Hand-over note after the visit to the exhibition hall operator

They want a wheeled reception robot that greets visitors, leads them to stands and answers questions. It should look like their mascot: a big square head with a swept-back curl, a face, a short body, trousers over broad shoes, and two arms. It bows, turns its body and head, waves, points and offers a hand. Visitors use a touchscreen on it, have their picture taken and get a small print.

Numbers
- 37 robots a year.
- Runs four hours on a charge at a mean 180 W. Their chargers are 24 V.
- At least 0.5 m/s on the level. It must manage 1 in 12 ramps and 8 mm door sills.
- At most 100 kg and 1,750 mm tall, for the van's tail lift. Doorways are 1,200 mm clear.
- The touch area must lie between 700 and 1,200 mm above the floor, for wheelchair users too.
- Each hand carries 0.2 kg, a leaflet or a badge. Expect handshakes that pull with 50 N.
- A 50 N push anywhere on the touchscreen must not tilt it.

Where it works
Indoors, dry, 5 to 35 °C, on hard floors with open stairs nearby. Children crowd round it.
- Touching the base from any side must stop it at the slow speed that it keeps near people, 0.2 m/s.
- It must not drive off a stair.
- The waist and shoulders must not trap fingers. Their safety officer treats any closing gap under 25 mm as a trap until tested.
- Staff need a stop button, and one person must be able to push the robot aside when its drives are off.

Money
Parts and labour should stay under 20,000 euros a robot. Tooling may add no more than 1,000 euros a robot in the first year.

How it is built, and who makes what, is open.

# The design

**What the hall asks of the machine**

I size the drives for the full 100 kg, and stability for a lighter robot of 80 kg, which is easier to tilt.
- Ramp: 981 N / 12 = 82 N. With 20 N of rolling drag, two 200 mm wheels need 5.1 N m each.
- Energy: 180 W × 4 h = 720 Wh.
- Handshake: 50 N at 554 mm below the shoulder gives 27.7 N m.

**1. A base that stands without power**

A two-wheeled balancer would be narrow, but it falls when a stop cuts its drives. I use two driven wheels, 560 mm apart, with a castor in front and one behind.

Rigid castors fail at the foot of a ramp. With the front castor 267 mm ahead of the wheels and 22 mm up, and the rear one 208 mm behind, the driven wheels would hang 22 × 208/475 = 10 mm in the air. So the rear castor sits on a sprung arm with 20 mm of lift, where the ramp needs 17.

The batteries lie on the chassis, and the centre of mass should fall 90 mm ahead of the wheels.

**2. Wheel drives for the sill**

The 8 mm sill is the hard case. The front castor carries about 363 N and needs 363 × 0.785 = 285 N of thrust, or 14.2 N m a wheel. A 100 W motor with a 50:1 gearhead gives 7 N m rated and 18 peak, and 342°/s makes 0.6 m/s.

The gearhead's shaft should not carry the robot. The wheel therefore runs on its own C45 axle, in a 6005 and a 6204 bearing in a milled 6061 block.

**3. The whole shoe is the bumper**

A contact strip would leave the toes' tops and the rim unguarded. Instead toes, heel and notch cover are strapped into one ring on rubber bobbins. It pushes a floating rim onto six switches. The stroke is 15 mm, and I expect a stop from 0.2 m/s in 12.

Eight floor sensors look for stairs. The front ones lead the castor by 159 mm, where a stop from full speed should take 131. The laser scanner looks only ahead, so reverse is held to 0.2 m/s.

**4. A waist that bows 8° and turns 30°**

I allow 36 kg above the bow axis, centred 0.4 m up: 36 × 9.81 × 0.4 × sin 8° = 20 N m. Two arms held forward add 17. The drive gives 40 N m rated and 60 peak. With 37 of 40 used, the upper body's mass must be confirmed on the scales.

A 3:1 gear pair like the shoulder's would load its pinion with 60/0.0405/cos 20° = 1,580 N, and the gearhead's shaft is rated 360. A toothed sector, part of a 252-tooth wheel, on an 18-tooth pinion makes 14:1 and brings this down to 340 N.

With body and arms swung right back, 47 N on the touchscreen would tilt the robot. So the stop pin's window in the sector ends 1° behind upright and 9° ahead, and the controller lets the arms swing only forward from straight down. Facing up a ramp, 44 N would tilt it upright. There it drives and stands bowed by the full 8°, whose 20 N m at the screen's top edge, 1.034 m up, raise the 44 N to 63. A tilt sensor on the base's driver board starts this bow at 2° of slope.

The turn runs on a crossed-roller ring with a 4:1 toothed belt, which leaves the middle open for the cables. Starting 4 kg m² to 30°/s in 0.3 s takes 7 N m of the rated 10.

**5. The closing gap under the torso**

The gap is 52 mm upright. At full bow with the body turned, the torso's underside comes down over the skirt's edge by 250 × tan 8° = 35 mm and leaves 17, which counts as a trap. A bellows closes the middle. A rubber safety edge before and behind it cuts the drives when pressed. Behind, the gap closes only from 87 mm to 52 as the body rises, but that can still squeeze an arm.

**6. One joint unit, used four times**

The shoulder needs about 3 kg × 9.81 × 0.25 m + 0.2 × 9.81 × 0.554 m = 8.4 N m, against 12 rated and 25 peak. A handshake is beyond the 15 N m of a bare 42 mm gearhead, so an 18:54 gear pair follows it. A bearing bridge outside the pinion takes about 60% of the tooth force, 27.7/0.0405/cos 20° = 728 N, and leaves the gearhead's shaft less than 300 N of the 360 it is rated for.

The same milled housing carries both shoulders, the neck and the idle side of the bow. That saves set-ups, which serves the cost aim. The hollow shaft, bored 19 mm, passes the cables.

**7. Arms from bus servos and flat links**

| Joint | Needs | Rated |
|---|---|---|
| Shoulder roll | 8.4 N m | 10 N m |
| Elbow | 1 kg at 0.2 m, plus payload: 2.6 N m | 4 N m |
| Wrist | hand and payload, 0.5 kg at 0.05 m off its axis: 0.25 N m | 1 N m |

Elbow and wrist each get a double-row 3805 bearing, so the servo's output carries only torque. The handshake puts 50 × 324/19 = 850 N on a row at the elbow, which bears 2 kN. At the shoulder, shutters close the cap's slot, and bevelled edges keep a vee of about 45° that pushes a finger out.

**8. Skin meant for 37,000 euros of tooling**

That is the first year's whole allowance. Injection moulds for ten shells up to about 910 mm wide would go far beyond it. The ten large shells are vacuum-formed ABS, 2.5 or 3 mm thick, with their openings routed or drilled. The boxy ones, torso and head, get about 3° of draft on their sides. Arm covers, hands, curl and arch have undercuts or bosses, so they are printed in PA12 without tools.

**9. Power and stopping**

Two 12.8 V, 40 Ah batteries give 1,024 Wh, and four hours use 70% of it. Stop button, side bumpers, safety edges and floor sensors lie in one contactor loop that cuts all drives. Front and rear bumper switches block only their own direction, so the robot can back off. But a front touch then doesn't stop it in reverse, nor a rear touch when it drives forward, and neither stops both wheels when it turns on the spot. Before release, each of these switches must first halt both wheels, and only then free the way back. A key switch releases the wheel brakes for pushing.

**Making**
- Laser-cut 6061 plate: chassis, deck, waist, torso and head plates, arm links.
- Milled 6061: wheel blocks, joint housings, yokes, bridges. In blocks and housings, both bearings' seat is bored in one set-up.
- Turned C45: axles and joint shafts. Gear wheels and pinions are hobbed 42CrMo4.
- Slotted 30 × 30 profile: the frame in the trousers.
- Bent sheet: shelf, screen carriers, battery tray, swing arm.
- Bought: motors, servos, bearings, castors, screens, camera, printer, computer, scanner, batteries, bellows.

**Assembly and service**
1. Wheel drives, castors, switches, frame posts and rim go on the chassis, then scanner, batteries and the lower rails.
2. The electronics shelf goes in complete, then the deck with both bow units, the bellows and the waist.
3. The belt is laid on in the open and tightened by a jack screw after the torso floor is bolted down.
4. Touchscreen, torso roof with neck and shoulder units, face screen, then shells.
5. Arms last, each slid into its yoke.

With heel and rear skirt off, the stop unscrewed and the straps slackened, the batteries slide out to the rear. Cables run down the front to keep that way free.

**Check against the brief**

| Target | Verdict |
|---|---|
| 24 V, four hours at 180 W | Met on capacity, 1,024 Wh; the mean draw, and whether their chargers suit LiFePO4, are to be tested |
| 0.5 m/s | Met, 0.6 |
| 1 in 12 ramp | Torque met, 5.1 of 7 N m; grip at the foot to be tested |
| 8 mm sill | Met on peak torque, 14.2 of 18 N m; grip to be tested |
| 100 kg | Not yet shown: the pieces add up to about 91, which is 11 over the 80 kg budget and 9 under the limit; to be weighed |
| 1,750 mm tall | Met, 1,550 |
| 1,200 mm doorway | Met, about 970 with arms lowered and palms in |
| Touch area 700 to 1,200 mm | Met, 796 to 1,034 |
| 0.2 kg a hand | Met; in the arm the shoulder's roll is tightest, 8.4 of 10 N m |
| 50 N handshake | Elbow bearing met, 850 N of 2 kN; across a hanging arm the pull beats the elbow's 8 N m and the shoulder's 25, so the arm yields with the drives on; with them off, the roll servo is overloaded, 27.7 N m on a peak of 15; gears to be tested |
| 50 N on the screen | Met with the drives on: 77 N at its top edge upright on the level, 63 N bowed by 8° facing up a ramp; missed upright facing up a ramp with the drives off, 44 N |
| Bumper stop, stairs, finger traps | Bumper stop missed for a front touch in reverse, a rear touch in forward drive and either one in turns, until these switches halt both wheels; the rest to be tested |
| 0.2 m/s kept near people | Missed: it rests on the computer alone until a safety-rated scanner guards it |
| Stop button | Met, on the back |
| Pushing by one person | Brake release provided; force to be tested |
| Picture and print | Met: camera above the face, printer in the body |
| 5 to 35 °C | Heat inside to be tested |
| 20,000 euros, tooling | Not costed: parts, labour and forming tools have to be quoted; formed shells, printed covers and the shared joint unit serve it |

**What I accept**
- The bumper cannot absorb a stop from 0.6 m/s. The scanner must slow the robot first. Today it does so through the computer, where one fault could send 0.6 m/s into a child, so before release it must become a safety-rated scanner that itself opens the contactor loop when someone is within stopping distance and the wheels run faster than 0.2 m/s; its price has to go into the costing. Still to be worked out are how it learns the speed of two wheels that run against each other when the robot turns on the spot, whether its beam clears the 45 mm slit between shoe and skirt, and how its outputs switch the loop. The model doesn't have this scanner yet.
- There are no slip clutches. A hard pull beats the arm motors' current limits, and the arm gives way. With the drives off the shoulder's brakes hold instead, so the roll servo's maker must confirm 27.7 N m, or it needs a clutch.
- Elbows and wrists have no brakes and sink when power goes. Whether that can hurt a child is open; if so, the elbow needs a braked servo.
- The head turns but does not nod.
- With its drives off the robot cannot bow. Upright and facing up a ramp it then tilts under 44 N on the touchscreen, so staff push it up ramps rear first and take it down them front first. The need stays unmet: the centre of mass must move at least 8 mm forward, unless the hall, still to be asked, agrees to this rule.
- Each joint shaft is reamed together with its gear and link, so the three are replaced as a set.
- Greased bearings, the bellows and overlapping shells are the main seals, which suits a dry hall only.

design.py (build123d, millimetres) builds the pieces and their assembly, and ends with product, the parts list, where each made piece names the folder of its shop programs. Part 1 of 6:

FILE: design.py
"""Haibao reception and guide robot: two driven wheels, a waist that bows and turns, a head that turns, two arms of four axes."""

import collections
import functools
import math

from build123d import *


# ------------------------------------------------------------------ sizes of the skin
FORM_DRAFT = 3.0
SEAM, GLUE = 1.0, 0.15
RIM_Z, SHOE_Z, SHOE_TOP, SHOE_SEAM_Y = 64, 128, 250, -140
RIM_WALL, SHOE_WALL, SKIRT_WALL, TORSO_WALL, HEAD_WALL = 2.5, 3.0, 3.0, 3.0, 2.5
RIM_INSET, RIM_TUCK, RIM_OPENING, SHOE_LEDGE = 5, 30, 52, 62
RIM_TOP = SHOE_Z + 7  # the rim reaches up inside the shoe
WHEEL_ROOF_X = 232  # the ledge reaches in so far, and keeps a hand under the skirt off the wheels
# Half plans from the front middle round to the rear middle
SHOE_SOLE = [(0, -320), (62, -337), (122, -382), (182, -405), (242, -410), (308, -394), (372, -355), (424, -293), (452, -205), (455, -105), (442, 0), (411, 130),
             (350, 250), (250, 330), (125, 362), (0, 368)]
SHOE_CREST = [(0, -284), (56, -294), (111, -311), (164, -318), (214, -312), (261, -295), (302, -264), (337, -220), (360, -161), (370, -88), (366, 0), (345, 110),
              (296, 207), (211, 271), (106, 297), (0, 302)]
SKIRT_Z, SKIRT_TOP, SKIRT_EDGE, SKIRT_LEDGE = 295, 597, 8, 24
SKIRT_HEM = [(0, -314), (80, -319), (165, -323), (240, -310), (300, -277), (346, -222), (373, -150), (381, -60), (378, 40), (350, 160), (280, 255), (150, 300), (0, 308)]
SKIRT_WAIST = [(0, -254), (75, -256), (150, -259), (213, -256), (264, -235), (292, -188), (301, -122), (303, -45), (302, 55), (291, 168), (245, 230), (130, 249),
               (0, 251)]
ARCH = [(0, 556), (31, 541), (48, 508), (62, 455), (72, 385), (79, SKIRT_Z)]  # half width, height
NOTCH = [(59, SHOE_Z), (62, 180), (76, 236)]  # half width, height
TOE_EYE, HEEL_EYE_Z, EYE_TILT = (237, 184), 202, 23  # x, z of the ultrasonic sensors; the shoe leans back so far at each of them
TORSO_Z, TORSO_TOP, TORSO_CORNER, TORSO_EDGE = 651, 1096, 85, 26
TORSO_FOOT, TORSO_NECK = (299, 224), (274, 196)  # half width, half depth
HEAD_Z, CROWN_Z = 1100, 1531
# Sheets close the undersides of torso and head against fingers, but for an opening that the plate below always covers
PAN_T, TORSO_PAN, HEAD_FLOOR = 2, (294.5, 219.5, 81, 364), (273.5, 196, 85, 190)  # half width, half depth, corner, opening
# Height, half width, half depth, corner radius
HEAD_ROWS = [(1080, 274, 197, 85), (1120, 273.4, 195, 85), (1160, 272.8, 193, 85), (1200, 272, 191, 85), (1240, 271.2, 189, 85), (1280, 270.3, 187, 85),
             (1320, 269, 185, 85), (1364, 265, 182.8, 85), (1404, 257, 180.6, 86), (1440, 242, 174, 96), (1469, 221, 160, 104), (1492, 195, 139, 102),
             (1509, 163, 114, 90), (1521, 125, 85, 70), (1528, 84, 55, 46), (CROWN_Z, 36, 22, 18)]
# Bezels and their windows: width, height, corner
FACE_Z, FACE_BEZEL, FACE_WINDOW = 1280, (326, 248, 22), (310, 232, 14)
CHEST_Z, CHEST_BEZEL, CHEST_WINDOW = 915, (360, 286, 30), (312, 238, 8)
BEZEL_PLAY, BEZEL_FLANGE = 0.5, 7  # room for paint all round; each bezel is bonded behind its opening by a flange
CAMERA_Z, MIC_Z, PRESENCE_Z, PRESENCE_SIZE = 1453, 1077, 710, (20, 32)
CAMERA_D, MIC_D, LAMP_WIRE_D = 25, 22, 8
DOOR_X, DOOR_Z, DOOR_SIZE, DOOR_SLOT = -91, 706, (90, 84, 4), (76, 16, 1)
# Sections of the curl: a point on its hollow side, one on its round side (x, z), middle y, half depth
CURL = [((-120, 1480), (-212, 1335), -45, 126), ((-160, 1485), (-256, 1354), -48, 132), ((-195, 1488), (-296, 1380), -48, 124), ((-220, 1492), (-324, 1420), -46, 102),
        ((-238, 1497), (-333, 1464), -43, 76), ((-250, 1504), (-322, 1502), -39, 52), ((-255, 1512), (-298, 1527), -35, 32)]
CURL_TIP = [CURL[-1], ((-251, 1521), (-279, 1539), -33, 24), ((-241, 1529), (-257, 1548), -31, 16), ((-230, 1537), (-238, 1550), -29, 9),
            ((-224, 1543), (-227, 1548), -28, 3)]

# An arm in its own frame: origin at the shoulder, x outward, z up the arm
SHOULDER_X, SHOULDER_Z = 345, 1012
ARM_POSE = {"left": (6, 22), "right": (1, 17)}  # degrees forward and outward
PITCH_RANGE, ROLL_RANGE, ELBOW_RANGE, WRIST_RANGE = (0, 150), (10, 85), (0, 100), (-90, 90)
UPPER_ARM, FOREARM = 230, 194
COVER_WALL, COVER_GAP = 2.5, 1.5
CAP_R, CAP_ROOT_R, CAP_ROOT_X = 54, 57, -61
ARMPIT_X, ARMPIT_ANGLE = -27, 40  # the arm's flank rises from the shutter here, and leans so far from the arm's line
CAP_RAMP, CAP_LIP = [(-21.5, 47.8), (-58, 58)], 1  # the cap's flank, x and radius, and the thickness of its edge over the shutter
UPPER_ARM_R, FOREARM_R = 45, 43
UPPER_ARM_RIM = 34  # the tube ends so far under the shoulder, on a land of 1 round the cap
ELBOW_R, ELBOW_END_R, ELBOW_HALF, ELBOW_SEAM = 51, 37, 58, 18
SCALLOP = (80, 38, 31)  # begins and ends so far from the elbow, and leaves this half depth
WRIST_R, WRIST_HALF, WRIST_EDGE = 48, 47, 11
# Sections of the hands from the wrist boss's middle: a point on the palm, one on the back (x, z), middle y, half breadth
OPEN_HAND = [((-18, -50), (20, -50), 0, 20), ((-27, -62), (33, -66), 0, 33), ((-27, -92), (41, -102), 0, 47), ((-22, -128), (38, -146), 0, 55),
             ((-30, -168), (18, -190), 0, 54), ((-44, -202), (-12, -224), 0, 44), ((-53, -224), (-36, -238), 0, 27), ((-54, -234), (-48, -239), 0, 10)]
OPEN_THUMB = [((-18, -76), (24, -84), -14, 20), ((-28, -96), (22, -112), -40, 24), ((-42, -112), (-6, -142), -60, 22), ((-62, -120), (-42, -156), -68, 20),
              ((-73, -130), (-63, -153), -70, 13), ((-75, -139), (-72, -147), -70, 5)]
CURLED_HAND = [((-18, -50), (20, -50), 0, 20), ((-27, -62), (33, -66), 0, 33), ((-22, -92), (41, -102), 0, 47), ((-12, -122), (40, -148), 0, 55),
               ((-23, -146), (10, -188), 0, 55), ((-48, -154), (-48, -200), 0, 52), ((-65, -146), (-84, -180), 0, 45), ((-74, -130), (-100, -142), 0, 32),
               ((-84, -116), (-95, -118), 0, 12)]
CURLED_THUMB = [((-16, -72), (20, -86), -14, 20), ((-34, -70), (-4, -104), -36, 23), ((-58, -80), (-28, -114), -54, 22), ((-78, -100), (-46, -126), -64, 20),
                ((-83, -118), (-63, -134), -66, 13), ((-80, -129), (-74, -134), -66, 5)]
PALM_WALL, THUMB_WALL = 3, 5  # the thumb's hollow opens wide into the palm's
THUMB_SEAM, THUMB_SEAM_WIDTH = [(2, -52), (10, -76), (12, -102)], 1  # x, z: it runs from the wrist down the root of the thumb

# ------------------------------------------------------------------ sizes of the inside
PITCH = {3: 0.5, 4: 0.7, 5: 0.8, 6: 1.0, 8: 1.25}
CORE = {3: 2.5, 4: 3.3, 5: 4.2, 6: 5.0, 8: 6.8}
CLEAR = {3: 3.4, 4: 4.5, 5: 5.5, 6: 6.6, 8: 9.0}
CLINCH = {3: (4.2, 6.3, 1.5), 4: (5.4, 7.9, 2), 6: (8.7, 11, 4)}  # self-clinching nuts: shank, body, height
PRESS, LEAD_IN = 0.02, 0.5  # a pressed seat is so much smaller than its bearing or dowel, and a bore's mouth is chamfered so far
EDGE_BREAK = 0.3  # on the chassis' cut edges, which hands and leads meet
Threads = collections.namedtuple("Threads", "d spots way depth")
UP, DOWN, LEFT, RIGHT, REAR, FRONT = (0, 0, 1), (0, 0, -1), (1, 0, 0), (-1, 0, 0), (0, 1, 0), (0, -1, 0)


def pair(*spots):
    """Each spot and its mirror image across the middle."""
    return [(side * x, *rest) for x, *rest in spots for side in (1, -1)]


def four(x, y, at=(0, 0)):
    return [(at[0] + i * x, at[1] + j * y) for i in (1, -1) for j in (1, -1)]


def polar(r, angle):
    return r * math.cos(math.radians(angle)), r * math.sin(math.radians(angle))


def circle(d, count, start=45):
    return [polar(d / 2, start + 360 * k / count) for k in range(count)]


def at_z(z, spots):
    return [(x, y, z) for x, y in spots]


def at_y(y, spots):
    return [(x, y, z) for x, z in spots]


def at_x(x, spots):
    return [(x, y, z) for y, z in spots]


# Chassis
CHASSIS_Z, CHASSIS_T = 136, 8
CHASSIS_TOP = CHASSIS_Z + CHASSIS_T
AXLE_Y, WHEEL_BAY = 80, 102  # the driven wheels stand so far behind the middle, and the chassis leaves them so much room
CHASSIS_OUTLINE = [(104, -268), (186, -381), (262, -383), (372, -255), (428, -195), (430, -102), (254, -102), (254, AXLE_Y + WHEEL_BAY), (331, AXLE_Y + WHEEL_BAY),
                   (268, 293), (215, 316), (110, 338)]
CHASSIS_WINDOWS = [(90, -40, 120, 140), (165, -213, 150, 64), (115, 190, 100, 150), (300, -155, 80, 50)]  # x, y, width, length
ROLLERS, ROLLER_LEG, ROLLER_HEIGHT = pair((270, -290), (265, 212)), 88, 28  # the anti-tip rollers stand 20 off the floor
# The bumper is the whole shoe. Toes, heel and notch cover are strapped into one ring, which floats on rubber bobbins and pushes the rim inside it; the rim floats too.
# From any side about 60 N trip a switch after 2 mm, and after 15 mm the rim lands on its posts.
# The scanner slows the robot to 0.2 m/s half a metre before an obstacle; from that speed it stops in 12 mm.
BOBBIN, SHOE_STRAP = (15, 30), (26, 3)  # diameter, height; width, thickness
SHOE_STRAP_Z = SHOE_TOP - SHOE_WALL - SHOE_STRAP[1]
TOE_POSTS, HEEL_POSTS = pair((130, -265), (300, -200)), pair((328, -118), (215, 232))
SHOE_POSTS = TOE_POSTS + HEEL_POSTS
TOE_PROPS, PROP_GAP = pair((190, -283), (250, -258)), 3  # a foot that is set on a toe lands on these
NOTCH_FEET, NOTCH_EAR = pair((89, -230)), (24, 72, 12)
SHOE_STRAP_PATH = [NOTCH_FEET[0], TOE_POSTS[0], *TOE_PROPS[::2], TOE_POSTS[2], HEEL_POSTS[0], (305, 120), HEEL_POSTS[2]]
RIM_MOUNTS = pair((236, -372), (417, -170), (232, 296))
SWITCH_BODY, SWITCH_HOLES, PLUNGER = (20, 50, 20), [(0, -15), (0, 15)], (8, 19.5, 14)  # plunger: diameter, length, depth under the chassis
FRONT_SWITCH, SIDE_SWITCH, REAR_SWITCH = (195, -352), (401, -125), (125, 307)
BUMPER_SWITCHES = [(s * x, y, s * turn) for x, y, turn in ((*FRONT_SWITCH, 0), (*SIDE_SWITCH, 90), (*REAR_SWITCH, 180)) for s in (1, -1)]
# The floor sensors ring the wheels and castors, so that one of them meets a stair's edge first, and they drop the contactor within 40 ms.
# Ahead they lead the front castor by 159 mm, and the robot stops from 0.6 m/s in 131. Astern, where the amplifiers allow 0.2 m/s, it stops in 20 mm,
# and they lead the rear castor by 58 mm and the wheels, which it stands on without that castor, by 210.
FLOOR_SENSORS = pair((255, -346), (350, -235), (298, 205), (165, 290))
SCANNER_Y, SCANNER_FEET, SCANNER_HOLES, SCANNER_LIFT, SCANNER_PLATE_T = -250, [(54, 8), (-54, 8), (0, 62)], circle(60, 3, 90), 6, 4
HEEL_EYES = (24, 28, 32, 36)  # points of the outline
EYE_D, EYE_SENSOR, EYE_SLEEVE = 20, (14, 26), (17.5, 18)  # the socket's hole; diameter and length of the sensor, and of the socket's sleeve
EYE_CROSS, EYE_DEPTH = 2, 1.8  # the sensor's axis crosses the hole's so far under the skin, and its face lies so far behind that

# Wheel drives, about the axle, z outward from the middle of the robot
WHEEL_D, WHEEL_WIDTH, TRACK = 200, 40, 560
WHEEL_IN, WHEEL_OUT = (TRACK - WHEEL_WIDTH) / 2, (TRACK + WHEEL_WIDTH) / 2
BLOCK_IN, BLOCK_OUT, BLOCK_HALF, BLOCK_DOWN = 190, 252, 40, 34
BLOCK_UP = CHASSIS_Z - WHEEL_D / 2
BLOCK_BOLTS, BLOCK_DOWELS = four(31, 14, (0, 226)), pair((31, 226))
# A round dowel places each wheel block and each housing of the bow, and a diamond pin lines it up, whose head leaves 0.1 each way toward the dowel
FOOT_DOWEL, FOOT_DOWEL_DEPTH = (6, 16), 10
DIAMOND_HEAD = (4.97, 1, 3.6)  # diameter over the lands, width of each, size across the corners between them
DIAMOND_HOLE = 5.01  # narrower than the pin's shank, so that the plate keeps the pin in
B6204, B6005, B6805, B6802 = (20, 47, 14, 28.6), (25, 47, 12, 32), (25, 37, 7, 28.8), (15, 24, 5, 17.9)  # bore, outside, width, inner ring
B6803, B3805 = (17, 26, 5, 19.9), (25, 37, 10, 28.8)
WHEEL_LIP, LIP_T = 42, 3
# A stock size 60 planetary gearhead: its flange, and the diameter and length from that face of its shaft and of the shaft's collar
GEARHEAD_HOLES, GEARHEAD_PILOT, GEARHEAD_SHAFT, GEARHEAD_COLLAR = circle(70, 4), 50, (14, 35), (17, 5)
AXLE_START, AXLE_COLLAR = BLOCK_IN + GEARHEAD_COLLAR[1] + 1, 6
WHEEL_BEARINGS = (AXLE_START + AXLE_COLLAR, BLOCK_OUT - LIP_T - B6204[2])
WHEEL_KEY = (6, 28, 3.5)  # DIN 6885: width, length, depth in the axle
AXLE_BORE, AXLE_THREAD = 33, (8, 16)
AXLE_STEP = WHEEL_BEARINGS[1] - 1  # as far as this the axle is 25 thick, and closed round the gearhead's keyway
AXLE_PROFILE = [(7.3, AXLE_START), (15, AXLE_START), (15, WHEEL_BEARINGS[0]), (12.505, WHEEL_BEARINGS[0]), (12.505, AXLE_STEP - LEAD_IN), (12, AXLE_STEP),
                (10.005, AXLE_STEP), (10.005, BLOCK_OUT - LIP_T), (9.99, BLOCK_OUT), (9.99, WHEEL_OUT - 2), (9, WHEEL_OUT - 1), (0, WHEEL_OUT - 1),
                (0, AXLE_START + AXLE_BORE), (7, AXLE_START + AXLE_BORE), (7, AXLE_START + 0.3)]

# Castors and the sprung arm. The centre of mass lies 90 ahead of the wheels, so the robot stands on them and the front castor, and the rear castor only backs it up.
CASTOR_D, CASTOR_HEIGHT, CASTOR_TRAIL, CASTOR_HOLES = 75, 100, 28, four(30, 22)
CASTOR_BAY = 76  # the rim's floor keeps so far from each castor's axis: its swivel, its lift and the bumper's stroke
FRONT_CASTOR_Y, REAR_CASTOR_Y, SWING_Y, SWING_Z, SPRING_Y = -215, 260, AXLE_Y + 55, 116, 199
SWING_HALF, SWING_T, SWING_ENDS, SWING_SIDE = 50, 3, (SWING_Y - 15, REAR_CASTOR_Y + 37), (127, 115)
# The arm's pin is pushed in by hand, up to its head, and turns in two flanged bushes in the block
SWING_PIN, SWING_PIN_HEAD, SWING_PLAY = (10, 106), (16, 3), 0.5
SWING_CLIP = (9.6, 1, 1.1)  # DIN 471 10: groove diameter, thickness, groove width
PIVOT_BUSH, PIVOT_BUSH_FLANGE = (12, 9), (18, 1)  # diameter, length
PIVOT_BOLTS, SPRINGS = pair((30, SWING_Y)), [(x, SPRING_Y) for x in (-29, 0, 29)]
SPRING = dict(wire=3, outer=25, active_coils=4.5, free_length=35, fitted_length=CHASSIS_Z - CASTOR_HEIGHT - SWING_T)
SPRING_GUIDE, SPRING_SEAT, STOP_WASHER = (10, 40), (18, 8.4, 5), (20, 10.1, 9)
GUIDE_HEAD_Z = CHASSIS_Z - SPRING_SEAT[2] - SPRING_GUIDE[1]

# Batteries, frame and electronics shelf
BATTERY, BATTERY_AT, TRAY_T, STRAP_T = (165, 197, 170), (82.6, -30), 1.5, 2
STRAP_Y, STRAP_BOLT_X, STRAP_WIDTH, TRAY_HALF = (-70, 10), 185, 25, 195
# With the heel and the skirt's back off, the stop is unscrewed and the straps are slackened, and the batteries slide out to the rear, terminals first
TRAY_LIP, BATTERY_STOP, BATTERY_STOP_X = 30, (240, 20, 12), 100
PAD_T, PAD_GAP, PAD_LENGTH = 5, 3.5, 320  # foam in the straps and on the front lip, squeezed by 30%, takes up the batteries' tolerance
BAR, BAR_HOLE, BAR_THREAD = 30, 8.5, 20  # slotted profile 30 x 30, slot 8
RAIL_WASHER = (24, 8.4, 2)  # bridges the slot's lips and bears on the profile's solid corners
POST_X, POST_Y = 195, 150
POSTS = four(POST_X, POST_Y)
WAIST_TRAY_T = 4
WAIST_TRAY_Z = SKIRT_TOP - SKIRT_WALL - WAIST_TRAY_T
SHELF_Z, SHELF_T, SHELF_REAR, SHELF_BOLTS = 350, 2, 280, four(POST_X, 105)
SHELF_TOP = SHELF_Z + SHELF_T
COMPUTER_AT, COMPUTER_HOLES = (-48, -45), four(116, 60)
AMPLIFIERS, AMPLIFIER_HOLES = pair((243, 0)), [(0, -64), (0, 64)]
CONTACTOR_AT, FUSE_AT, UNIT_HOLES = (0, 95), (-105, 95), pair((33, 0))
FANS, FAN_HOLES, FAN_GRILLE = pair((105, 205)), four(35.75, 35.75), [(0, y) for y in range(-30, 31, 12)]
POWER_BOARD, POWER_BOARD_AT = (96, 170), (128, -88)
DRIVER_BOARD, BASE_DRIVER_AT, TORSO_DRIVERS = (100, 70), (125, 62), pair((120, 10))
BOARD_T, BOARD_LIFT, BOARD_MARGIN, PLUG_HEIGHT = 1.6, 10, 5, 6
# Middles of the boards' keyed sockets
POWER_PLUGS = {"supply": (-20, 77), "drives in": (10, 78), "computer": (-38, 56), "24 V": (-38, 32), "amplifiers": (-38, -16), "12 V": (-38, -42),
               "base bus": (33, 58), "left bus": (33, 32), "right bus": (33, 6), "stop": (39, -47), "coil": (39, -64),
               "brake": (39, -17), "guards": (-39, -63), "floor": (-38, 13), "charger": (-25, -77)}
DRIVER_PLUGS = {"in": (-22, -28), "A": (-22, 28), "B": (22, 28), "serial": (43, 0), "inputs": (-44, 0)}
PANEL_Z, PANEL_X, PANEL_D = 380, 44, 22.3  # key switch, brake switch and charge socket, 22 mm panel holes
PANEL_SPOTS = [(x, PANEL_Z) for x in (PANEL_X, 0, -PANEL_X)]
KEY_HEAD = [(14.5, 0), (14.5, 6), (11, 8), (11, 16)]
LOOM_HOLE, LOOM_D = (0, 170), 44
EAR, EAR_TIP, SKIRT_PAD = (349, 40), (359, 11), (24, 40, 10)  # pads in the skirt's halves bear on the shelf's ears: x, half width
SKIRT_BOLTS = {"front": pair((282, -155), (285, -110), (287, -35)), "rear": pair((286, 40), (278, 140))}

# The joint unit of neck, shoulders and the bow's idle side: z along its shaft from the housing's face, the foot toward -y
MODULE, PINION_TEETH, GEAR_TEETH, BACKLASH = 1.5, 18, 54, 0.08
CENTRES = MODULE * (PINION_TEETH + GEAR_TEETH) / 2
HOUSING_T, HOUSING_HALF, HOUSING_TOP, HOUSING_FOOT, HOUSING_WALL = 36, 32, 28, 78, 5
FOOT_HOLES, BACK_HOLES, KEEPER_HOLES = four(26, 9, (0, -HOUSING_T / 2)), four(24, 21, (0, -2)), pair((21.5, 0))
FOOT_DOWELS = pair((26, -HOUSING_T / 2))
MOTOR_D, MOTOR_PILOT, MOTOR_HOLES, MOTOR_SHAFT = 42, 25, circle(35, 4), 10
PLAIN_MOTOR, BRAKED_MOTOR = 125, 160  # lengths
GEAR_Z, GEAR_TOP, FLANGE_Z, FLANGE_D, FLANGE_HOLES = 5, 17, 37, 50, circle(38, 4)
SHAFT_BORE = 19  # passes the leads' plugs one by one (Micro-Fit, micro HDMI, mini USB, 12 V barrel); a slit bush then goes round the leads
JOINT_BEARINGS = (-B6805[2], LIP_T - HOUSING_T)
JOINT_SEAT, JOINT_LIP, SPIGOT_D, SPIGOT_T = B6805[1] - PRESS, 35, 25, 3
DOWEL, DOWEL_R = (5, 30), 19  # through the flange: it carries the torque from the gear wheel to what the shaft turns
STOP_PIN, STOP_PIN_AT, STOP_PIN_PROUD = (6, 16), (24, 19), 4  # in housing and gear wheel: they meet at 169 degrees each way, before a hand can wind up the cables
CLIP = (23.9, 1.2, 1.3)  # DIN 471 25: groove diameter, thickness, groove width
SHAFT_END = JOINT_BEARINGS[1] - 4
SHAFT_PROFILE = [(SHAFT_BORE / 2, SHAFT_END), (12, SHAFT_END), (12.5, SHAFT_END + 0.5), (12.5, GEAR_TOP), (FLANGE_D / 2, GEAR_TOP), (FLANGE_D / 2, FLANGE_Z),
                 (12.48, FLANGE_Z),
                 (12.48, FLANGE_Z + SPIGOT_T - LEAD_IN), (12.48 - LEAD_IN, FLANGE_Z + SPIGOT_T), (SHAFT_BORE / 2, FLANGE_Z + SPIGOT_T)]


def wheel_profile(radius):
    return [(12.8, 0), (14.2, 0), (14.2, GEAR_Z), (radius, GEAR_Z), (radius, GEAR_TOP), (13, GEAR_TOP), (12.5, GEAR_TOP - 0.5), (12.5, 0.3)]


GEAR_PROFILE, IDLER_PROFILE = wheel_profile(MODULE * (GEAR_TEETH + 2) / 2), wheel_profile(FLANGE_D / 2)
PINION_Z, PINION_R = 0.5, MODULE * (PINION_TEETH + 2) / 2
END_WASHER = (16, 4.3, 3)  # holds a pinion or pulley on its gearhead: outside, bore, thickness
# At neck and shoulders the pinion's journal runs in a 6803 in a dowelled bridge, which takes 60% of the tooth force:
# the gearhead's shaft, rated 360 N, bears 250 N at the shoulder's peak and 275 N in a handshake of 50 N.
BRIDGE_Z, BRIDGE_TOP, BRIDGE_WIDTH, BRIDGE_SPAN = 19, 25.5, 34, 44
BRIDGE_BOLTS, BRIDGE_DOWELS, BRIDGE_DOWEL, BRIDGE_DOWEL_DEPTH = pair((27, -45)), pair((27, -58)), (4, 12), 7
BRIDGE_SEAT, BRIDGE_LIP, JOURNAL_R, PINION_TOP = B6803[1] - PRESS / 2, 23, (B6803[0] - 0.02) / 2, BRIDGE_Z + B6803[2]
PINION_PROFILE = [(5.3, PINION_Z), (10, PINION_Z), (10, GEAR_Z - 0.5), (PINION_R, GEAR_Z - 0.5), (PINION_R, GEAR_TOP + 0.5), (JOURNAL_R, GEAR_TOP + 0.5),
                  (JOURNAL_R, PINION_TOP - LEAD_IN), (JOURNAL_R - LEAD_IN, PINION_TOP), (5, PINION_TOP), (5, PINION_Z + 0.3)]

# Waist
BOW_Z, BOW_RANGE, YAW_RANGE, NECK_RANGE = 575, 8, 30, 45
# The bow's pinion drives a sector at 14:1, so that 60 N m put only 340 N on the gearhead's shaft and 75 MPa on its key. A pin in the sector's window is its stop, so many degrees behind upright and ahead of it.
SECTOR_TEETH, SECTOR_CUT, SECTOR_HUB_R, SECTOR_WINDOW = 252, range(5, 21), 28, (48, 140)  # teeth of the whole wheel, and those that the sector has; radii
BOW_MOTOR_ANGLE, BOW_STOP, BOW_STOP_PIN, BOW_STOP_R = -18, (1, 9), (8, 30), 112
BOW_MOTOR_AT, BOW_STOP_AT = [polar(r, BOW_MOTOR_ANGLE) for r in (MODULE * (PINION_TEETH + SECTOR_TEETH) / 2, BOW_STOP_R)]
BOW_HOUSING = [(-58, -HOUSING_FOOT), (64, -HOUSING_FOOT), (222, -92), (222, -38), (24, HOUSING_TOP), (-32, HOUSING_TOP), (-58, -50)]
BOW_HOUSING_HOLES, BOW_FOOT_HOLES = [(60, (66, -34)), (44, (140, -48)), (36, (-10, -46))], four(48, 9, (0, -HOUSING_T / 2))
DECK_T, DECK_BOLTS = 6, four(POST_X, 48)
DECK_Z = BOW_Z - HOUSING_FOOT - DECK_T
SIDE_RAILS, CROSS_RAIL = (SHELF_Z - BAR / 2, DECK_Z - BAR / 2), 440
CHEEK_X, CHEEK_T, CHEEK_BOLTS = 70, 10, (-36, 0, 36)
BOW_FACE = CHEEK_X + CHEEK_T + FLANGE_Z
WAIST_Z, WAIST_T = 640, 5
WAIST_TOP = WAIST_Z + WAIST_T
BELLOWS, BELLOWS_FOLDS, BELLOWS_DEPTH, BELLOWS_WALL = (538, 412, 80), 6, 9, 1.5  # the wall as measured level: the cloth is 0.5 thick
BELLOWS_FRAME, BELLOWS_BOLTS, BELLOWS_FOOT = (22, 2), four(253, 100) + four(150, 190), WAIST_TRAY_Z + WAIST_TRAY_T
BELLOWS_HOLE = 3.8  # wide for M3, since the bought frames' threads lie far apart
SLEW_HEIGHT, SLEW_OUTER, SLEW_INNER = 15, circle(105, 8, 22.5), circle(65, 8, 22.5)  # crossed roller ring RU85
# HTD 535-5M-15: 18 N m pull it with 257 N, on 7.7 teeth that bear 425 N
BELT_PITCH, PULLEY_TEETH, DRIVE_PULLEY_TEETH, BELT_CENTRES, BELT_Z, BELT_WIDTH = 5, 88, 22, 118, 665, 15
PULLEY_R, DRIVE_PULLEY_R = [round(teeth * BELT_PITCH / math.tau - 0.57, 2) for teeth in (PULLEY_TEETH, DRIVE_PULLEY_TEETH)]
GROOVE_R, GROOVE_TIP_R, GROOVE_DEPTH = 1.6, 0.5, 2.2  # HTD 5M
PULLEY_HOLES, PULLEY_FLANGE, PULLEY_FLANGE_BOLTS = (22, circle(106, 8, 22.5)), (148, 76.4, 1.5), circle(106, 4, 0)  # the flange carries the belt's lower edge
PULLEY_FLANGE_Z, DRIVE_PULLEY_TOP = BELT_Z - 0.5 - PULLEY_FLANGE[2], BELT_Z + BELT_WIDTH + 1.5
# The motor's plate slides 4 each way on the waist plate. A jack screw draws it back: 0.2 N m on it tension the belt with 260 N.
YAW_MOTOR_Z, YAW_PLATE_T, YAW_PLATE_BOLTS, YAW_SLOT = 655, 4, four(34, 16), (13, 5)
YAW_PLATE, YAW_PLATE_REAR, YAW_PLATE_HEIGHT = (84, 67, 5), 40, YAW_MOTOR_Z + YAW_PLATE_T - WAIST_TOP
JACK_BLOCK, JACK_GAP, JACK_BOLT_X = (40, 12, 10), 4, 13
JACK_Y = BELT_CENTRES + YAW_PLATE_REAR + JACK_GAP + JACK_BLOCK[1] / 2
# A safety edge lies in the gutter before and behind the bellows, 9 above the skirt. Upright, the torso's pan is 43 over it; at full bow it stays 9 over the front one, and 17 over the skirt:
# a finger or hand between them trips it with 20 N, and the bow stops in 3 mm, on the rubber.
SAFETY_EDGE, SAFETY_EDGE_INSET, SAFETY_EDGE_LEADS = (20, 12), 10, [(70, -234), (70, 231)]  # width, height
SAFETY_EDGE_ANGLE = 54  # each runs so far to either side, into the corners, beyond which the gap stays 25 or more
FRONT_GUTTER = (590, 488, 122)  # width, depth, corner: in front the gutter turns in with the bellows, and leaves the ledge round the skirt's corners
FLOOR_Z, FLOOR_T, PLATE_T = 686, 6, 4
FLOOR_TOP = FLOOR_Z + FLOOR_T
BELT_BACK = 1.7
YAW_STOP, YAW_STOP_R, YAW_STOP_ANGLE = (10, 4.5, 25), 170, 36.5  # sleeves on floor and waist plate, which meet at 33 degrees each way
YAW_STOPS = pair((YAW_STOP_R * math.sin(math.radians(YAW_STOP_ANGLE)), YAW_STOP_R * math.cos(math.radians(YAW_STOP_ANGLE))))
PULLEY_PROFILE = [(22, WAIST_TOP + SLEW_HEIGHT - 3), (27.48, WAIST_TOP + SLEW_HEIGHT - 3), (27.48, WAIST_TOP + SLEW_HEIGHT), (38, WAIST_TOP + SLEW_HEIGHT),
                  (38, BELT_Z - 0.5), (PULLEY_R, BELT_Z - 0.5),
                  (PULLEY_R, BELT_Z + BELT_WIDTH + 0.5), (40, BELT_Z + BELT_WIDTH + 0.5), (40, FLOOR_Z), (22, FLOOR_Z)]

# Torso and head
ROOF_Z = SHOULDER_Z + HOUSING_FOOT
ROOF_TOP = ROOF_Z + PLATE_T
TORSO_RODS = four(190, 110)
YOKE_X, YOKE_BASE, YOKE_NECK, YOKE_END, YOKE_HALF, YOKE_HEIGHT = -67, 15.5, 9, 16, 32.5, 44  # the base is turned down to a neck where it passes the cap's root
SHOULDER_FACE = SHOULDER_X + YOKE_X - FLANGE_Z
SCREEN, VESA = (340, 262, 32), four(50, 50)  # 15 inch open frame, VESA 100
CHEST_BEZEL_T, CHEST_BEZEL_PROUD, CHEST_BEVEL = 15, 1, 9
FACE_BEZEL_T, FACE_BEVEL, GLASS_T = 8, 6, 2
CARRIER_T, CARRIER_HALF, CARRIER_FOOT = 2, 72, 34
PRINTER_AT, PRINTER_HOLES = (DOOR_X, -158), four(32, 40)
SPEAKERS, SPEAKER_HOLES, AUDIO_AT = pair((100, 178)), pair((47, 0)), (0, 62)
LUG, LUG_X, LUG_BOLT, LUG_SLOT, LUG_CHAMFER = (18, 32, 20), 177, (0, 22), 8.5, 2
HEAD_LUG_X, HEAD_LUG_Z, HEAD_LUG_BOLT, HEAD_LUG_DROP = 120, 1130, 134, 25
HEAD_PLATE_Z = ROOF_TOP + HOUSING_T + FLANGE_Z
HEAD_PLATE_TOP = HEAD_PLATE_Z + PLATE_T
HATCH_Z, HATCH, HATCH_OPENING, HATCH_BOLTS, STOP_Z = 890, (270, 190, 14), (220, 160, 10), four(122, 65), 1035
CROWN_BOLT, STOP_D, RESET_X = (0, 11), 22.5, 70
RIB, TORSO_RIB, HEAD_RIB = (25, 10), (825, 270), (1200, 180)  # behind the side seams: width, thickness; middle height, length
MAGNET, DOOR_MAGNETS, DOOR_PLAY = (10, 5), pair((30, 3)), 0.4

# Arms
LINK_Y, LINK_T, FOREARM_LINK = 21, 5, (38, 6)
# The roll servo lies between the links. Its horn is screwed and dowelled to one cheek of the yoke; in the other a short pin floats in a bearing.
ROLL_SERVO_X, ROLL_SERVO_Z, ROLL_MOTOR_HOLES = 20, (-84, 20), four(11.5, 21, (0, -54))
SHUTTER_BOLT, ARMPIT_BOLTS = (ROLL_SERVO_X, 0, -33), pair((11, -62))
LEAD_WAY, LEAD_INSERT = 5, (SPIGOT_D - 0.1, 4.2, 8)  # an insert in the yoke's bore holds the servos' lead in line with a slit in the armpit's shutter
ROLL_SEAT, ROLL_PIN_D, ROLL_DOWEL, ROLL_DOWELS = B6802[1] - PRESS / 2, B6802[0], (4, 12), pair((8, 0))
YOKE_GAP = LINK_Y + LINK_T + 0.5
PIN_HOLES, CAP_BOSSES, UPPER_BOSSES, FOREARM_BOSS = [(0, 12), (0, -12)], [(-33, 13), (-33, -13)], [(-20, -105), (0, -168)], (-5, -95)
ROLL_PIN_PROFILE = [(0, -3), (15.5, -3), (15.5, 0), (7.49, 0), (7.49, YOKE_HALF - LINK_Y - 0.5), (6.99, YOKE_HALF - LINK_Y), (0, YOKE_HALF - LINK_Y)]
SERVO_HOLES, HORN_HOLES = four(10, 20, (-15, 8)), circle(16, 4)
# Elbow and wrist each turn in a double-row angular contact bearing, whose rows act 19 apart and bear 2 kN each; the servos' horns carry only torque.
# A side pull of 50 N on the palm puts 850 N on a row at the elbow, and 260 N at the wrist.
ELBOW_PLATE, ELBOW_PLATE_X, ELBOW_PLATE_T = (2 * LINK_Y, 50, 0.5), 6, 12
ELBOW_PLATE_BOLTS = [(ELBOW_PLATE_X + ELBOW_PLATE_T / 2, z) for z in (20, -20)]
HORN_X, FOREARM_LINK_X = 7, 20
ELBOW_HUB_PROFILE = [(0, HORN_X), (12, HORN_X), (12.505, HORN_X + 0.5), (12.505, ELBOW_PLATE_X + ELBOW_PLATE_T), (14.2, ELBOW_PLATE_X + ELBOW_PLATE_T),
                     (14.2, FOREARM_LINK_X), (0, FOREARM_LINK_X)]
WRIST_SCREWS, WRIST_LINK_HOLES, WRIST_HORN_Z, WRIST_HUB, HAND_SCREW_Z = four(15, 10, (0, -10)), four(8, 10), -27, 35, -57
WRIST_SERVO_TOP, WRIST_SEAT_Z, WRIST_BRACKET_Z, WRIST_BRACKET_HALF, WRIST_LEG = 24, -28.5, -40, 21, (5, 16)  # the leg's thickness and top
WRIST_BEARING_Z, WRIST_LEG_X, HAND_Z = WRIST_SEAT_Z - B3805[2], FOREARM_LINK_X + FOREARM_LINK[1], WRIST_BRACKET_Z - COVER_GAP
WRIST_HUB_PROFILE = [(0, WRIST_HORN_Z - WRIST_HUB), (11.45, WRIST_HORN_Z - WRIST_HUB), (12.45, WRIST_HORN_Z - WRIST_HUB + 1), (12.45, WRIST_BEARING_Z - 1),
                     (12.505, WRIST_BEARING_Z), (12.505, WRIST_SEAT_Z), (14.2, WRIST_SEAT_Z), (14.2, WRIST_HORN_Z), (0, WRIST_HORN_Z)]

# Posts sawn from round bar and tapped at both ends: diameter, length, thread
SHOE_POST = (14, SHOE_STRAP_Z - BOBBIN[1] - CHASSIS_TOP, 5)
TOE_PROP = (14, SHOE_STRAP_Z - PROP_GAP - CHASSIS_TOP, 5)
RIM_POST = (18, CHASSIS_Z - RIM_Z - RIM_WALL - BOBBIN[1], 5)
ROLLER_POST = (20, ROLLER_LEG, 8)
TORSO_ROD = (16, ROOF_Z - FLOOR_TOP, 6)
# Turned spacers: outside, bore, length
CASTOR_SPACER = (14, 6.6, CHASSIS_Z - CASTOR_HEIGHT)
AXLE_SPACER = (28.5, 25.1, WHEEL_BEARINGS[1] - WHEEL_BEARINGS[0] - B6005[2])
BEARING_SPACER = (46.8, 41, WHEEL_BEARINGS[0] - BLOCK_IN - LIP_T)
WHEEL_SPACER = (26, 20.1, WHEEL_IN - WHEEL_BEARINGS[1] - B6204[2])
SECTOR_SPACER = (28.5, 25.1, GEAR_Z)
SHAFT_SPACER = (28.5, 25.1, JOINT_BEARINGS[0] - JOINT_BEARINGS[1] - B6805[2])


# ------------------------------------------------------------------ features
BASE_ALIGN = (Align.CENTER, Align.CENTER, Align.MIN)
CUT = Mode.SUBTRACT
THREADS = {}


def block(x, y, z, mode=Mode.ADD):
    """A box between the given ends along x, y and z."""
    with Locations((sum(x) / 2, sum(y) / 2, sum(z) / 2)):
        Box(abs(x[1] - x[0]), abs(y[1] - y[0]), abs(z[1] - z[0]), mode=mode)


def rods(d, spots, way, length, mode=Mode.ADD):
    with Locations(*[Plane(spot, z_dir=way) for spot in spots]):
        Cylinder(d / 2, length, align=BASE_ALIGN, mode=mode)


def holes(d, spots, way, depth):
    rods(d, spots, way, depth, CUT)


def tapped(d, spots, way, depth):
    """Blind threads, with the tap drill three pitches deeper."""
    holes(d, spots, way, depth)
    holes(CORE[d], spots, way, depth + 3 * PITCH[d])


def lead_in(d, spot, way):
    """The chamfer on the mouth of a bore."""
    with Locations(Plane(spot, z_dir=way)):
        Cone(d / 2 + LEAD_IN, d / 2 - LEAD_IN, 2 * LEAD_IN, align=BASE_ALIGN, mode=CUT)


def unit_thread(piece, d, spots, way, depth, male=False, pitch=None):
    """Threads that a bought unit comes with."""
    rods(d, spots, way, depth, Mode.ADD if male else CUT)
    THREADS.setdefault(piece, {}).update({(*spot, *way): {"male": male, "d": d, "pitch": pitch or PITCH[d], "from": list(spot), "to": list(Vector(spot) + Vector(way) * depth)}
                                          for spot in spots})


def turned(profile, mode=Mode.ADD):
    """A body of revolution about z from its half section (r, z)."""
    revolve(Face(Wire.make_polygon([(r, 0, z) for r, z in profile])), Axis.Z, mode=mode)


def rounded_outline(points, radius):
    with BuildSketch() as outline:
        Polygon(*points, align=None)
        fillet(outline.vertices(), radius)
    return outline.sketch


def symmetric(half):
    return half + [(-x, y) for x, y in half[::-1]]


def windows(size, spots=((0, 0),), plane=Plane.XY):
    """Rounded rectangles (width, height, corner) as a sketch."""
    with BuildSketch(plane) as sketch:
        with Locations(*spots):
            RectangleRounded(*size)
    return sketch.sketch


def slots(length, width, spots, turn=0, plane=Plane.XY):
    with BuildSketch(plane) as sketch:
        with Locations(*spots):
            SlotOverall(length, width, rotation=turn)
    return sketch.sketch


def bent_strip(path, thickness, radius, plane):
    """The section of a bent sheet whose middle runs along path, with this radius inside each bend."""
    ways = [(Vector(b) - Vector(a)).normalized() for a, b in zip(path, path[1:])]
    corners = []
    for point, before, after in zip(path, ways[:1] + ways, ways + ways[-1:]):
        mitre = Vector(0, 0, 1).cross(before + after) * (thickness / 2 / (1 + before.dot(after)))
        corners.append((Vector(point) + mitre, Vector(point) - mitre, before.cross(after).Z))
    with BuildSketch() as section:
        Polygon(*[tuple(p)[:2] for p in [left for left, _, _ in corners] + [right for _, right, _ in corners[::-1]]], align=None)
        for left, right, turn in corners[1:-1]:
            for corner, inside in ((left, turn > 0), (right, turn < 0)):
                fillet(section.vertices().sort_by_distance(corner)[0], radius + thickness * (not inside))
    return plane * section.face()


def tooth_flank(teeth):
    """Radius and half angle of an involute tooth at its root, start of flank, middle and tip."""
    r = MODULE * teeth / 2
    base, root = r * math.cos(math.radians(20)), r - 1.25 * MODULE
    involute = lambda radius: math.tan(a := math.acos(min(base / radius, 1))) - a
    half = lambda radius: math.degrees((math.pi * MODULE / 2 - BACKLASH) / (2 * r) + involute(r) - involute(radius))
    start = max(base, root + 0.3 * MODULE)
    return [(root, half(start) + math.degrees(0.1 * MODULE / root)), *((radius, half(radius)) for radius in (start, (start + r + MODULE) / 2, r + MODULE))]


def gear_outline(teeth):
    """Involute spur teeth of 20 degrees, the first one on +x."""
    flank, edges = tooth_flank(teeth), []
    for k in range(teeth):
        a = 360 * k / teeth
        rise, fall = [polar(r, a - half) for r, half in flank], [polar(r, a + half) for r, half in flank]
        edges += [Edge.make_line(*rise[:2]), Edge.make_three_point_arc(*rise[1:]), Edge.make_three_point_arc(rise[3], polar(flank[3][0], a), fall[3]),
                  Edge.make_three_point_arc(*fall[:0:-1]),
                  Edge.make_line(fall[1], fall[0]), Edge.make_line(fall[0], polar(flank[0][0], a + 360 / teeth - flank[0][1]))]
    return Face(Wire(edges))


# ------------------------------------------------------------------ sculpted bodies
def closed_curve(points):
    """A closed cubic spline that is as smooth at its first point as at the others."""
    count = len(points)
    ways = [sum(((points[(n - k) % count] - points[(n + k) % count]) * 3 * (math.sqrt(3) - 2) ** k for k in range(1, 9)), Vector()) for n in (0, -1)]
    return Edge.make_spline(points, tangents=ways, periodic=True, parameters=list(range(count + 1)), scale=False)


@functools.cache
def round_plan(name):
    """Points all round one of the half plans, two to each given one, each with the outline's direction there."""
    half = {"sole": SHOE_SOLE, "crest": SHOE_CREST, "hem": SKIRT_HEM, "waist": SKIRT_WAIST}[name]
    given = [Vector(x, y) for x, y in half] + [Vector(-x, y) for x, y in half[-2:0:-1]]
    curve = closed_curve(given).geom_adaptor()
    return [(Vector(curve.Value(k / 2)), Vector(curve.DN(k / 2, 1))) for k in range(2 * len(given))]


def outward(way):
    return Vector(way.Y, -way.X).normalized()


def dish(rim, crest, z, height, wall, start=0, step=10):
    """A body that rounds over in quarter ellipses, begun at the angle start, from the outline rim at z to a flat face within crest; with wall, the room inside it."""
    rows, up = [], math.copysign(1, height)
    for angle in range(start, 91, step):
        sin, cos = math.sin(math.radians(angle)), math.cos(math.radians(angle))
        row = []
        for (a, along_a), (b, along_b) in zip(rim, crest):
            normal = (along_a + (along_b - along_a) * (1 - cos)).cross((b - a) * sin + Vector(0, 0, height * cos)).normalized()
            row.append(a + (b - a) * (1 - cos) + Vector(0, 0, z + height * sin) - normal * (up * wall))
        rows.append(Wire([closed_curve(row)]))
    return Solid.make_loft(rows)


@functools.cache
def shoe_body(wall=0):
    return dish(round_plan("sole"), round_plan("crest"), SHOE_Z - 10, SHOE_TOP - SHOE_Z + 10, wall)


@functools.cache
def rim_body(wall=0):
    rim, floor = [[(p - outward(way) * inset, way) for p, way in round_plan("sole")] for inset in (RIM_INSET, RIM_TUCK)]
    return dish(rim, floor, RIM_TOP + 21, RIM_Z - RIM_TOP - 21, wall, 10, 5)


def skirt_ring(z, inset):
    """The skirt's outline at height z, moved in by inset square to its sloping side."""
    t, points = (z - SKIRT_Z) / (SKIRT_TOP - SKIRT_Z), []
    for (a, along_a), (b, along_b) in zip(round_plan("hem"), round_plan("waist")):
        out = outward(along_a + (along_b - along_a) * t)
        points.append(a + (b - a) * t + Vector(0, 0, z) - out * inset * math.hypot(1, (a - b).dot(out) / (SKIRT_TOP - SKIRT_Z)))
    return Wire([closed_curve(points)])


@functools.cache
def skirt_body(wall=0):
    edge = [(SKIRT_TOP - SKIRT_EDGE + (SKIRT_EDGE - wall) * math.sin(a), SKIRT_EDGE - (SKIRT_EDGE - wall) * math.cos(a - 0.2))
            for a in map(math.radians, (12, 32, 52, 71, 90))]
    return Solid.make_loft([skirt_ring(z, inset) for z, inset in [(SKIRT_Z - 15 - wall, wall), *edge]], ruled=True)


def box_corners(z, half_w, half_d, lean=0):
    """The outline of torso and head: a flat front and back, and sides with draft from the middle seam."""
    w = half_w - half_d * math.tan(math.radians(FORM_DRAFT)) * max(1, 0.6 / math.cos(lean))
    return [(half_w, 0, z), (w, half_d, z), (-w, half_d, z), (-half_w, 0, z), (-w, -half_d, z), (w, -half_d, z)]


def box_plan(z, half_w, half_d, corner, lean=0):
    outline = Wire.make_polygon(box_corners(z, half_w, half_d, lean))
    return outline.fillet_2d(corner, [v for v in outline.vertices() if abs(v.Y) > 1])


def torso_half(z):
    """Half width and half depth of the torso at height z."""
    return [a + (b - a) * (z - TORSO_Z) / (TORSO_TOP - TORSO_Z) for a, b in zip(TORSO_FOOT, TORSO_NECK)]


@functools.cache
def torso_body(wall=0):
    foot, neck = [box_corners(z, *(half - wall for half in torso_half(z))) for z in (TORSO_Z - TORSO_EDGE / 2 + wall, TORSO_TOP + 15 + wall)]
    sides = [[foot[k - 1], foot[k], neck[k], neck[k - 1]] for k in range(6)]
    body = Solid(Shell([Face(Wire.make_polygon(corners)) for corners in (foot[::-1], *sides, neck)]))
    body = body.fillet(TORSO_CORNER - wall, body.edges().filter_by(lambda e: abs(e.center().Y) > 1 and abs(e.tangent_at().Z) > 0.5))
    return body.fillet(TORSO_EDGE - wall, body.faces().sort_by(Axis.Z)[0].edges())


@functools.cache
def head_body(wall=0):
    rows = []
    for k, (z, half_w, half_d, corner) in enumerate(HEAD_ROWS):
        below, above = HEAD_ROWS[max(k - 1, 0)], HEAD_ROWS[min(k + 1, len(HEAD_ROWS) - 1)]
        leans = [math.atan2(below[i] - above[i], above[0] - below[0]) for i in (1, 2)]
        drop = wall * (sum(map(math.sin, leans)) / 2 if k else 1)
        in_w, in_d = [(wall - drop * math.sin(lean)) / math.cos(lean) if k else wall for lean in leans]
        rows.append(box_plan(z - drop, half_w - in_w, half_d - in_d, corner - (in_w + in_d) / 2, leans[0]))
    return Solid.make_loft(rows)


def horn(sections, wall=0):
    """A smooth body through ellipses, each between two points (x, z), about a middle y and with a half depth; with wall, the room inside it."""
    rings = []
    for (x0, z0), (x1, z1), y, half_depth in sections:
        middle, across = Vector((x0 + x1) / 2, y, (z0 + z1) / 2), Vector(x1 - x0, 0, z1 - z0)
        a, b = across.normalized() * (across.length / 2 - wall), Vector(0, half_depth - wall, 0)
        rings.append(Wire([closed_curve([middle + a * math.sin(math.radians(t)) + b * math.cos(math.radians(t)) for t in range(-90, 270, 30)])]))
    return Solid.make_loft(rings)


def about_x(*edges):
    return Solid.revolve(Face(Wire(edges)), 360, Axis.X)


@functools.cache
def cap_body(wall=0):
    """The shoulder cap: a bullet whose nose is centred on the roll axis. A negative wall gives the room that it needs."""
    r, root, x = CAP_R - wall, CAP_ROOT_R - wall, CAP_ROOT_X + wall
    return about_x(Edge.make_line((x, 0, 0), (x, 0, root)), Edge.make_tangent_arc((0, 0, r), (-1, 0, 0.06), (x, 0, root)),
                   Edge.make_three_point_arc((0, 0, r), (r * math.sqrt(0.5), 0, r * math.sqrt(0.5)), (r, 0, 0)), Edge.make_line((r, 0, 0), (x, 0, 0)))


@functools.cache
def barrel_body(wall=0):
    """The elbow's barrel, about the x axis."""
    r, end, half = ELBOW_R - wall, ELBOW_END_R - wall, ELBOW_HALF - wall
    body = about_x(Edge.make_line((-half, 0, 0), (-half, 0, end)), Edge.make_three_point_arc((-half, 0, end), (0, 0, r), (half, 0, end)),
                   Edge.make_line((half, 0, end), (half, 0, 0)), Edge.make_line((half, 0, 0), (-half, 0, 0)))
    return body.fillet(12 - wall, body.edges().filter_by(GeomType.CIRCLE).filter_by(lambda e: e.is_closed))

def tube_body(radius, length, way, wall=0):
    """An arm tube from the elbow, up (1) or down (-1), with the scallop in front that lets the elbow bend."""
    begin, end, depth = SCALLOP
    tube = Solid.make_cylinder(radius - wall, length, Plane((0, 0, 0), x_dir=(0, 1, 0), z_dir=(0, 0, way)))
    lean = Vector(0, depth - radius, way * (begin - end))
    face = Plane((0, -depth, way * end), z_dir=Vector(0, way * lean.Z, -way * lean.Y)).offset(wall)
    return tube.split(face, Keep.TOP)


@functools.cache
def boss_body(wall=0):
    """The wrist boss, a drum about the y axis."""
    drum = Solid.make_cylinder(WRIST_R - wall, 2 * (WRIST_HALF - wall), Plane((0, wall - WRIST_HALF, 0), x_dir=(0, 0, 1), z_dir=(0, 1, 0)))
    return drum.fillet(WRIST_EDGE - wall, drum.edges().filter_by(GeomType.CIRCLE))


# ------------------------------------------------------------------ places on the skin
def flat_face(half_depth, lean, z, way):
    """The plane of a flat front (-1) or back (1) at height z: x across, y up the face, z out of it."""
    return Plane((0, way * half_depth, z), x_dir=(-way, 0, 0), z_dir=(0, way, lean))


TORSO_LEAN = (TORSO_FOOT[1] - TORSO_NECK[1]) / (TORSO_TOP - TORSO_Z)
HEAD_LEAN = (HEAD_ROWS[0][2] - HEAD_ROWS[1][2]) / (HEAD_ROWS[1][0] - HEAD_ROWS[0][0])


def torso_face(z, way=-1):
    return flat_face(torso_half(z)[1], TORSO_LEAN, z, way)


def head_face(z, way=-1):
    return flat_face(HEAD_ROWS[0][2] - HEAD_LEAN * (z - HEAD_ROWS[0][0]), HEAD_LEAN, z, way)


def surface_plane(body, start, way):
    """The plane that touches a body where a line from start first meets it."""
    point, normal = body.find_intersection_points(Axis(start, way))[0]
    return Plane(point, z_dir=normal if normal.dot(Vector(way)) < 0 else -normal)


@functools.cache
def eye_planes():
    """The two ultrasonic sensors in the toes, then four round the heel"""
    toes = [surface_plane(shoe_body(), (x, -600, z), REAR) for x, z in pair(TOE_EYE)]
    heel = [round_plan("sole")[k] for k in HEEL_EYES]
    return toes + [surface_plane(shoe_body(), p + outward(way) * 50 + Vector(0, 0, HEEL_EYE_Z), -outward(way)) for p, way in heel]


def eye_places():
    """At each sensor: x level, y up the shoe, z out of it."""
    return [Plane(plane.origin, x_dir=Vector(UP).cross(plane.z_dir), z_dir=plane.z_dir).location for plane in eye_planes()]


@functools.cache
def camera_plane():
    return surface_plane(head_body(), (0, -400, CAMERA_Z), REAR)


def lamp_plane():
    """The end of the curl, where its clear tip begins."""
    (x0, z0), (x1, z1), y, _ = CURL[-1]
    return Plane(((x0 + x1) / 2, y, (z0 + z1) / 2), x_dir=(0, 1, 0), z_dir=(z1 - z0, 0, x0 - x1))


@functools.cache
def lamp_wire_plane():
    return surface_plane(head_body(), (-400, CURL[2][2], 1440), LEFT)


def inset_outline(name, inset, z):
    return Face(Wire([closed_curve([p - outward(way) * inset + Vector(0, 0, z) for p, way in round_plan(name)[::2]])]))


def pierce(opening):
    """Cuts an opening that is drawn on a flat face of a shell through its wall."""
    way = opening.faces()[0].normal_at()
    extrude(Pos(way * 6) * opening, 14, -way, mode=CUT)


def sensor_hole(plane, d):
    holes(d, [plane.origin + plane.z_dir * 6], -plane.z_dir, 16)


# ------------------------------------------------------------------ formed shells
FAR = 700
SHELL_BOX = {
    "toe": ((NOTCH[0][0], FAR), (-FAR, SHOE_SEAM_Y - SEAM), (SHOE_Z, FAR)),
    "heel": ((-FAR, FAR), (SHOE_SEAM_Y + SEAM, FAR), (SHOE_Z, FAR)),
    "rim": ((-FAR, FAR), (-FAR, FAR), (0, RIM_TOP)),
}


def half_box(way, z0, z1=2000):
    return (-FAR, FAR), (way * SEAM / 2, way * FAR), (z0, z1)


def shell(body, wall, box):
    add(body().cut(body(wall)), clean=False)
    block(*box, mode=Mode.INTERSECT)


def shoe_opening():
    with BuildSketch(Plane.XY.offset(SHOE_TOP - 10)) as opening:
        add(inset_outline("crest", SHOE_LEDGE, 0))
        Rectangle(2 * WHEEL_ROOF_X, 2 * FAR, mode=Mode.INTERSECT)
        fillet([v for v in opening.vertices() if abs(v.X) > WHEEL_ROOF_X - 1], 12)
    return opening.sketch


def notch_outline():
    return Face(Wire.make_polygon([(x, -200, z) for x, z in symmetric([(NOTCH[0][0], SHOE_Z - 20), *NOTCH[1:], (NOTCH[-1][0], SHOE_TOP + 20)])]))


def make_left_toe():
    with BuildPart() as toe:
        shell(shoe_body, SHOE_WALL, SHELL_BOX["toe"])
        extrude(shoe_opening(), 20, UP, mode=CUT)
        extrude(notch_outline(), 250, FRONT, mode=CUT)
        holes(CLEAR[5], at_z(SHOE_TOP + 1, TOE_POSTS), DOWN, 8)
        sensor_hole(eye_planes()[0], EYE_D)
    return toe.part


def make_right_toe():
    return mirror(make_left_toe(), Plane.YZ)


def make_heel():
    with BuildPart() as heel:
        shell(shoe_body, SHOE_WALL, SHELL_BOX["heel"])
        extrude(shoe_opening(), 20, UP, mode=CUT)
        holes(CLEAR[5], at_z(SHOE_TOP + 1, HEEL_POSTS), DOWN, 8)
        for plane in eye_planes()[2:]:
            sensor_hole(plane, EYE_D)
    return heel.part
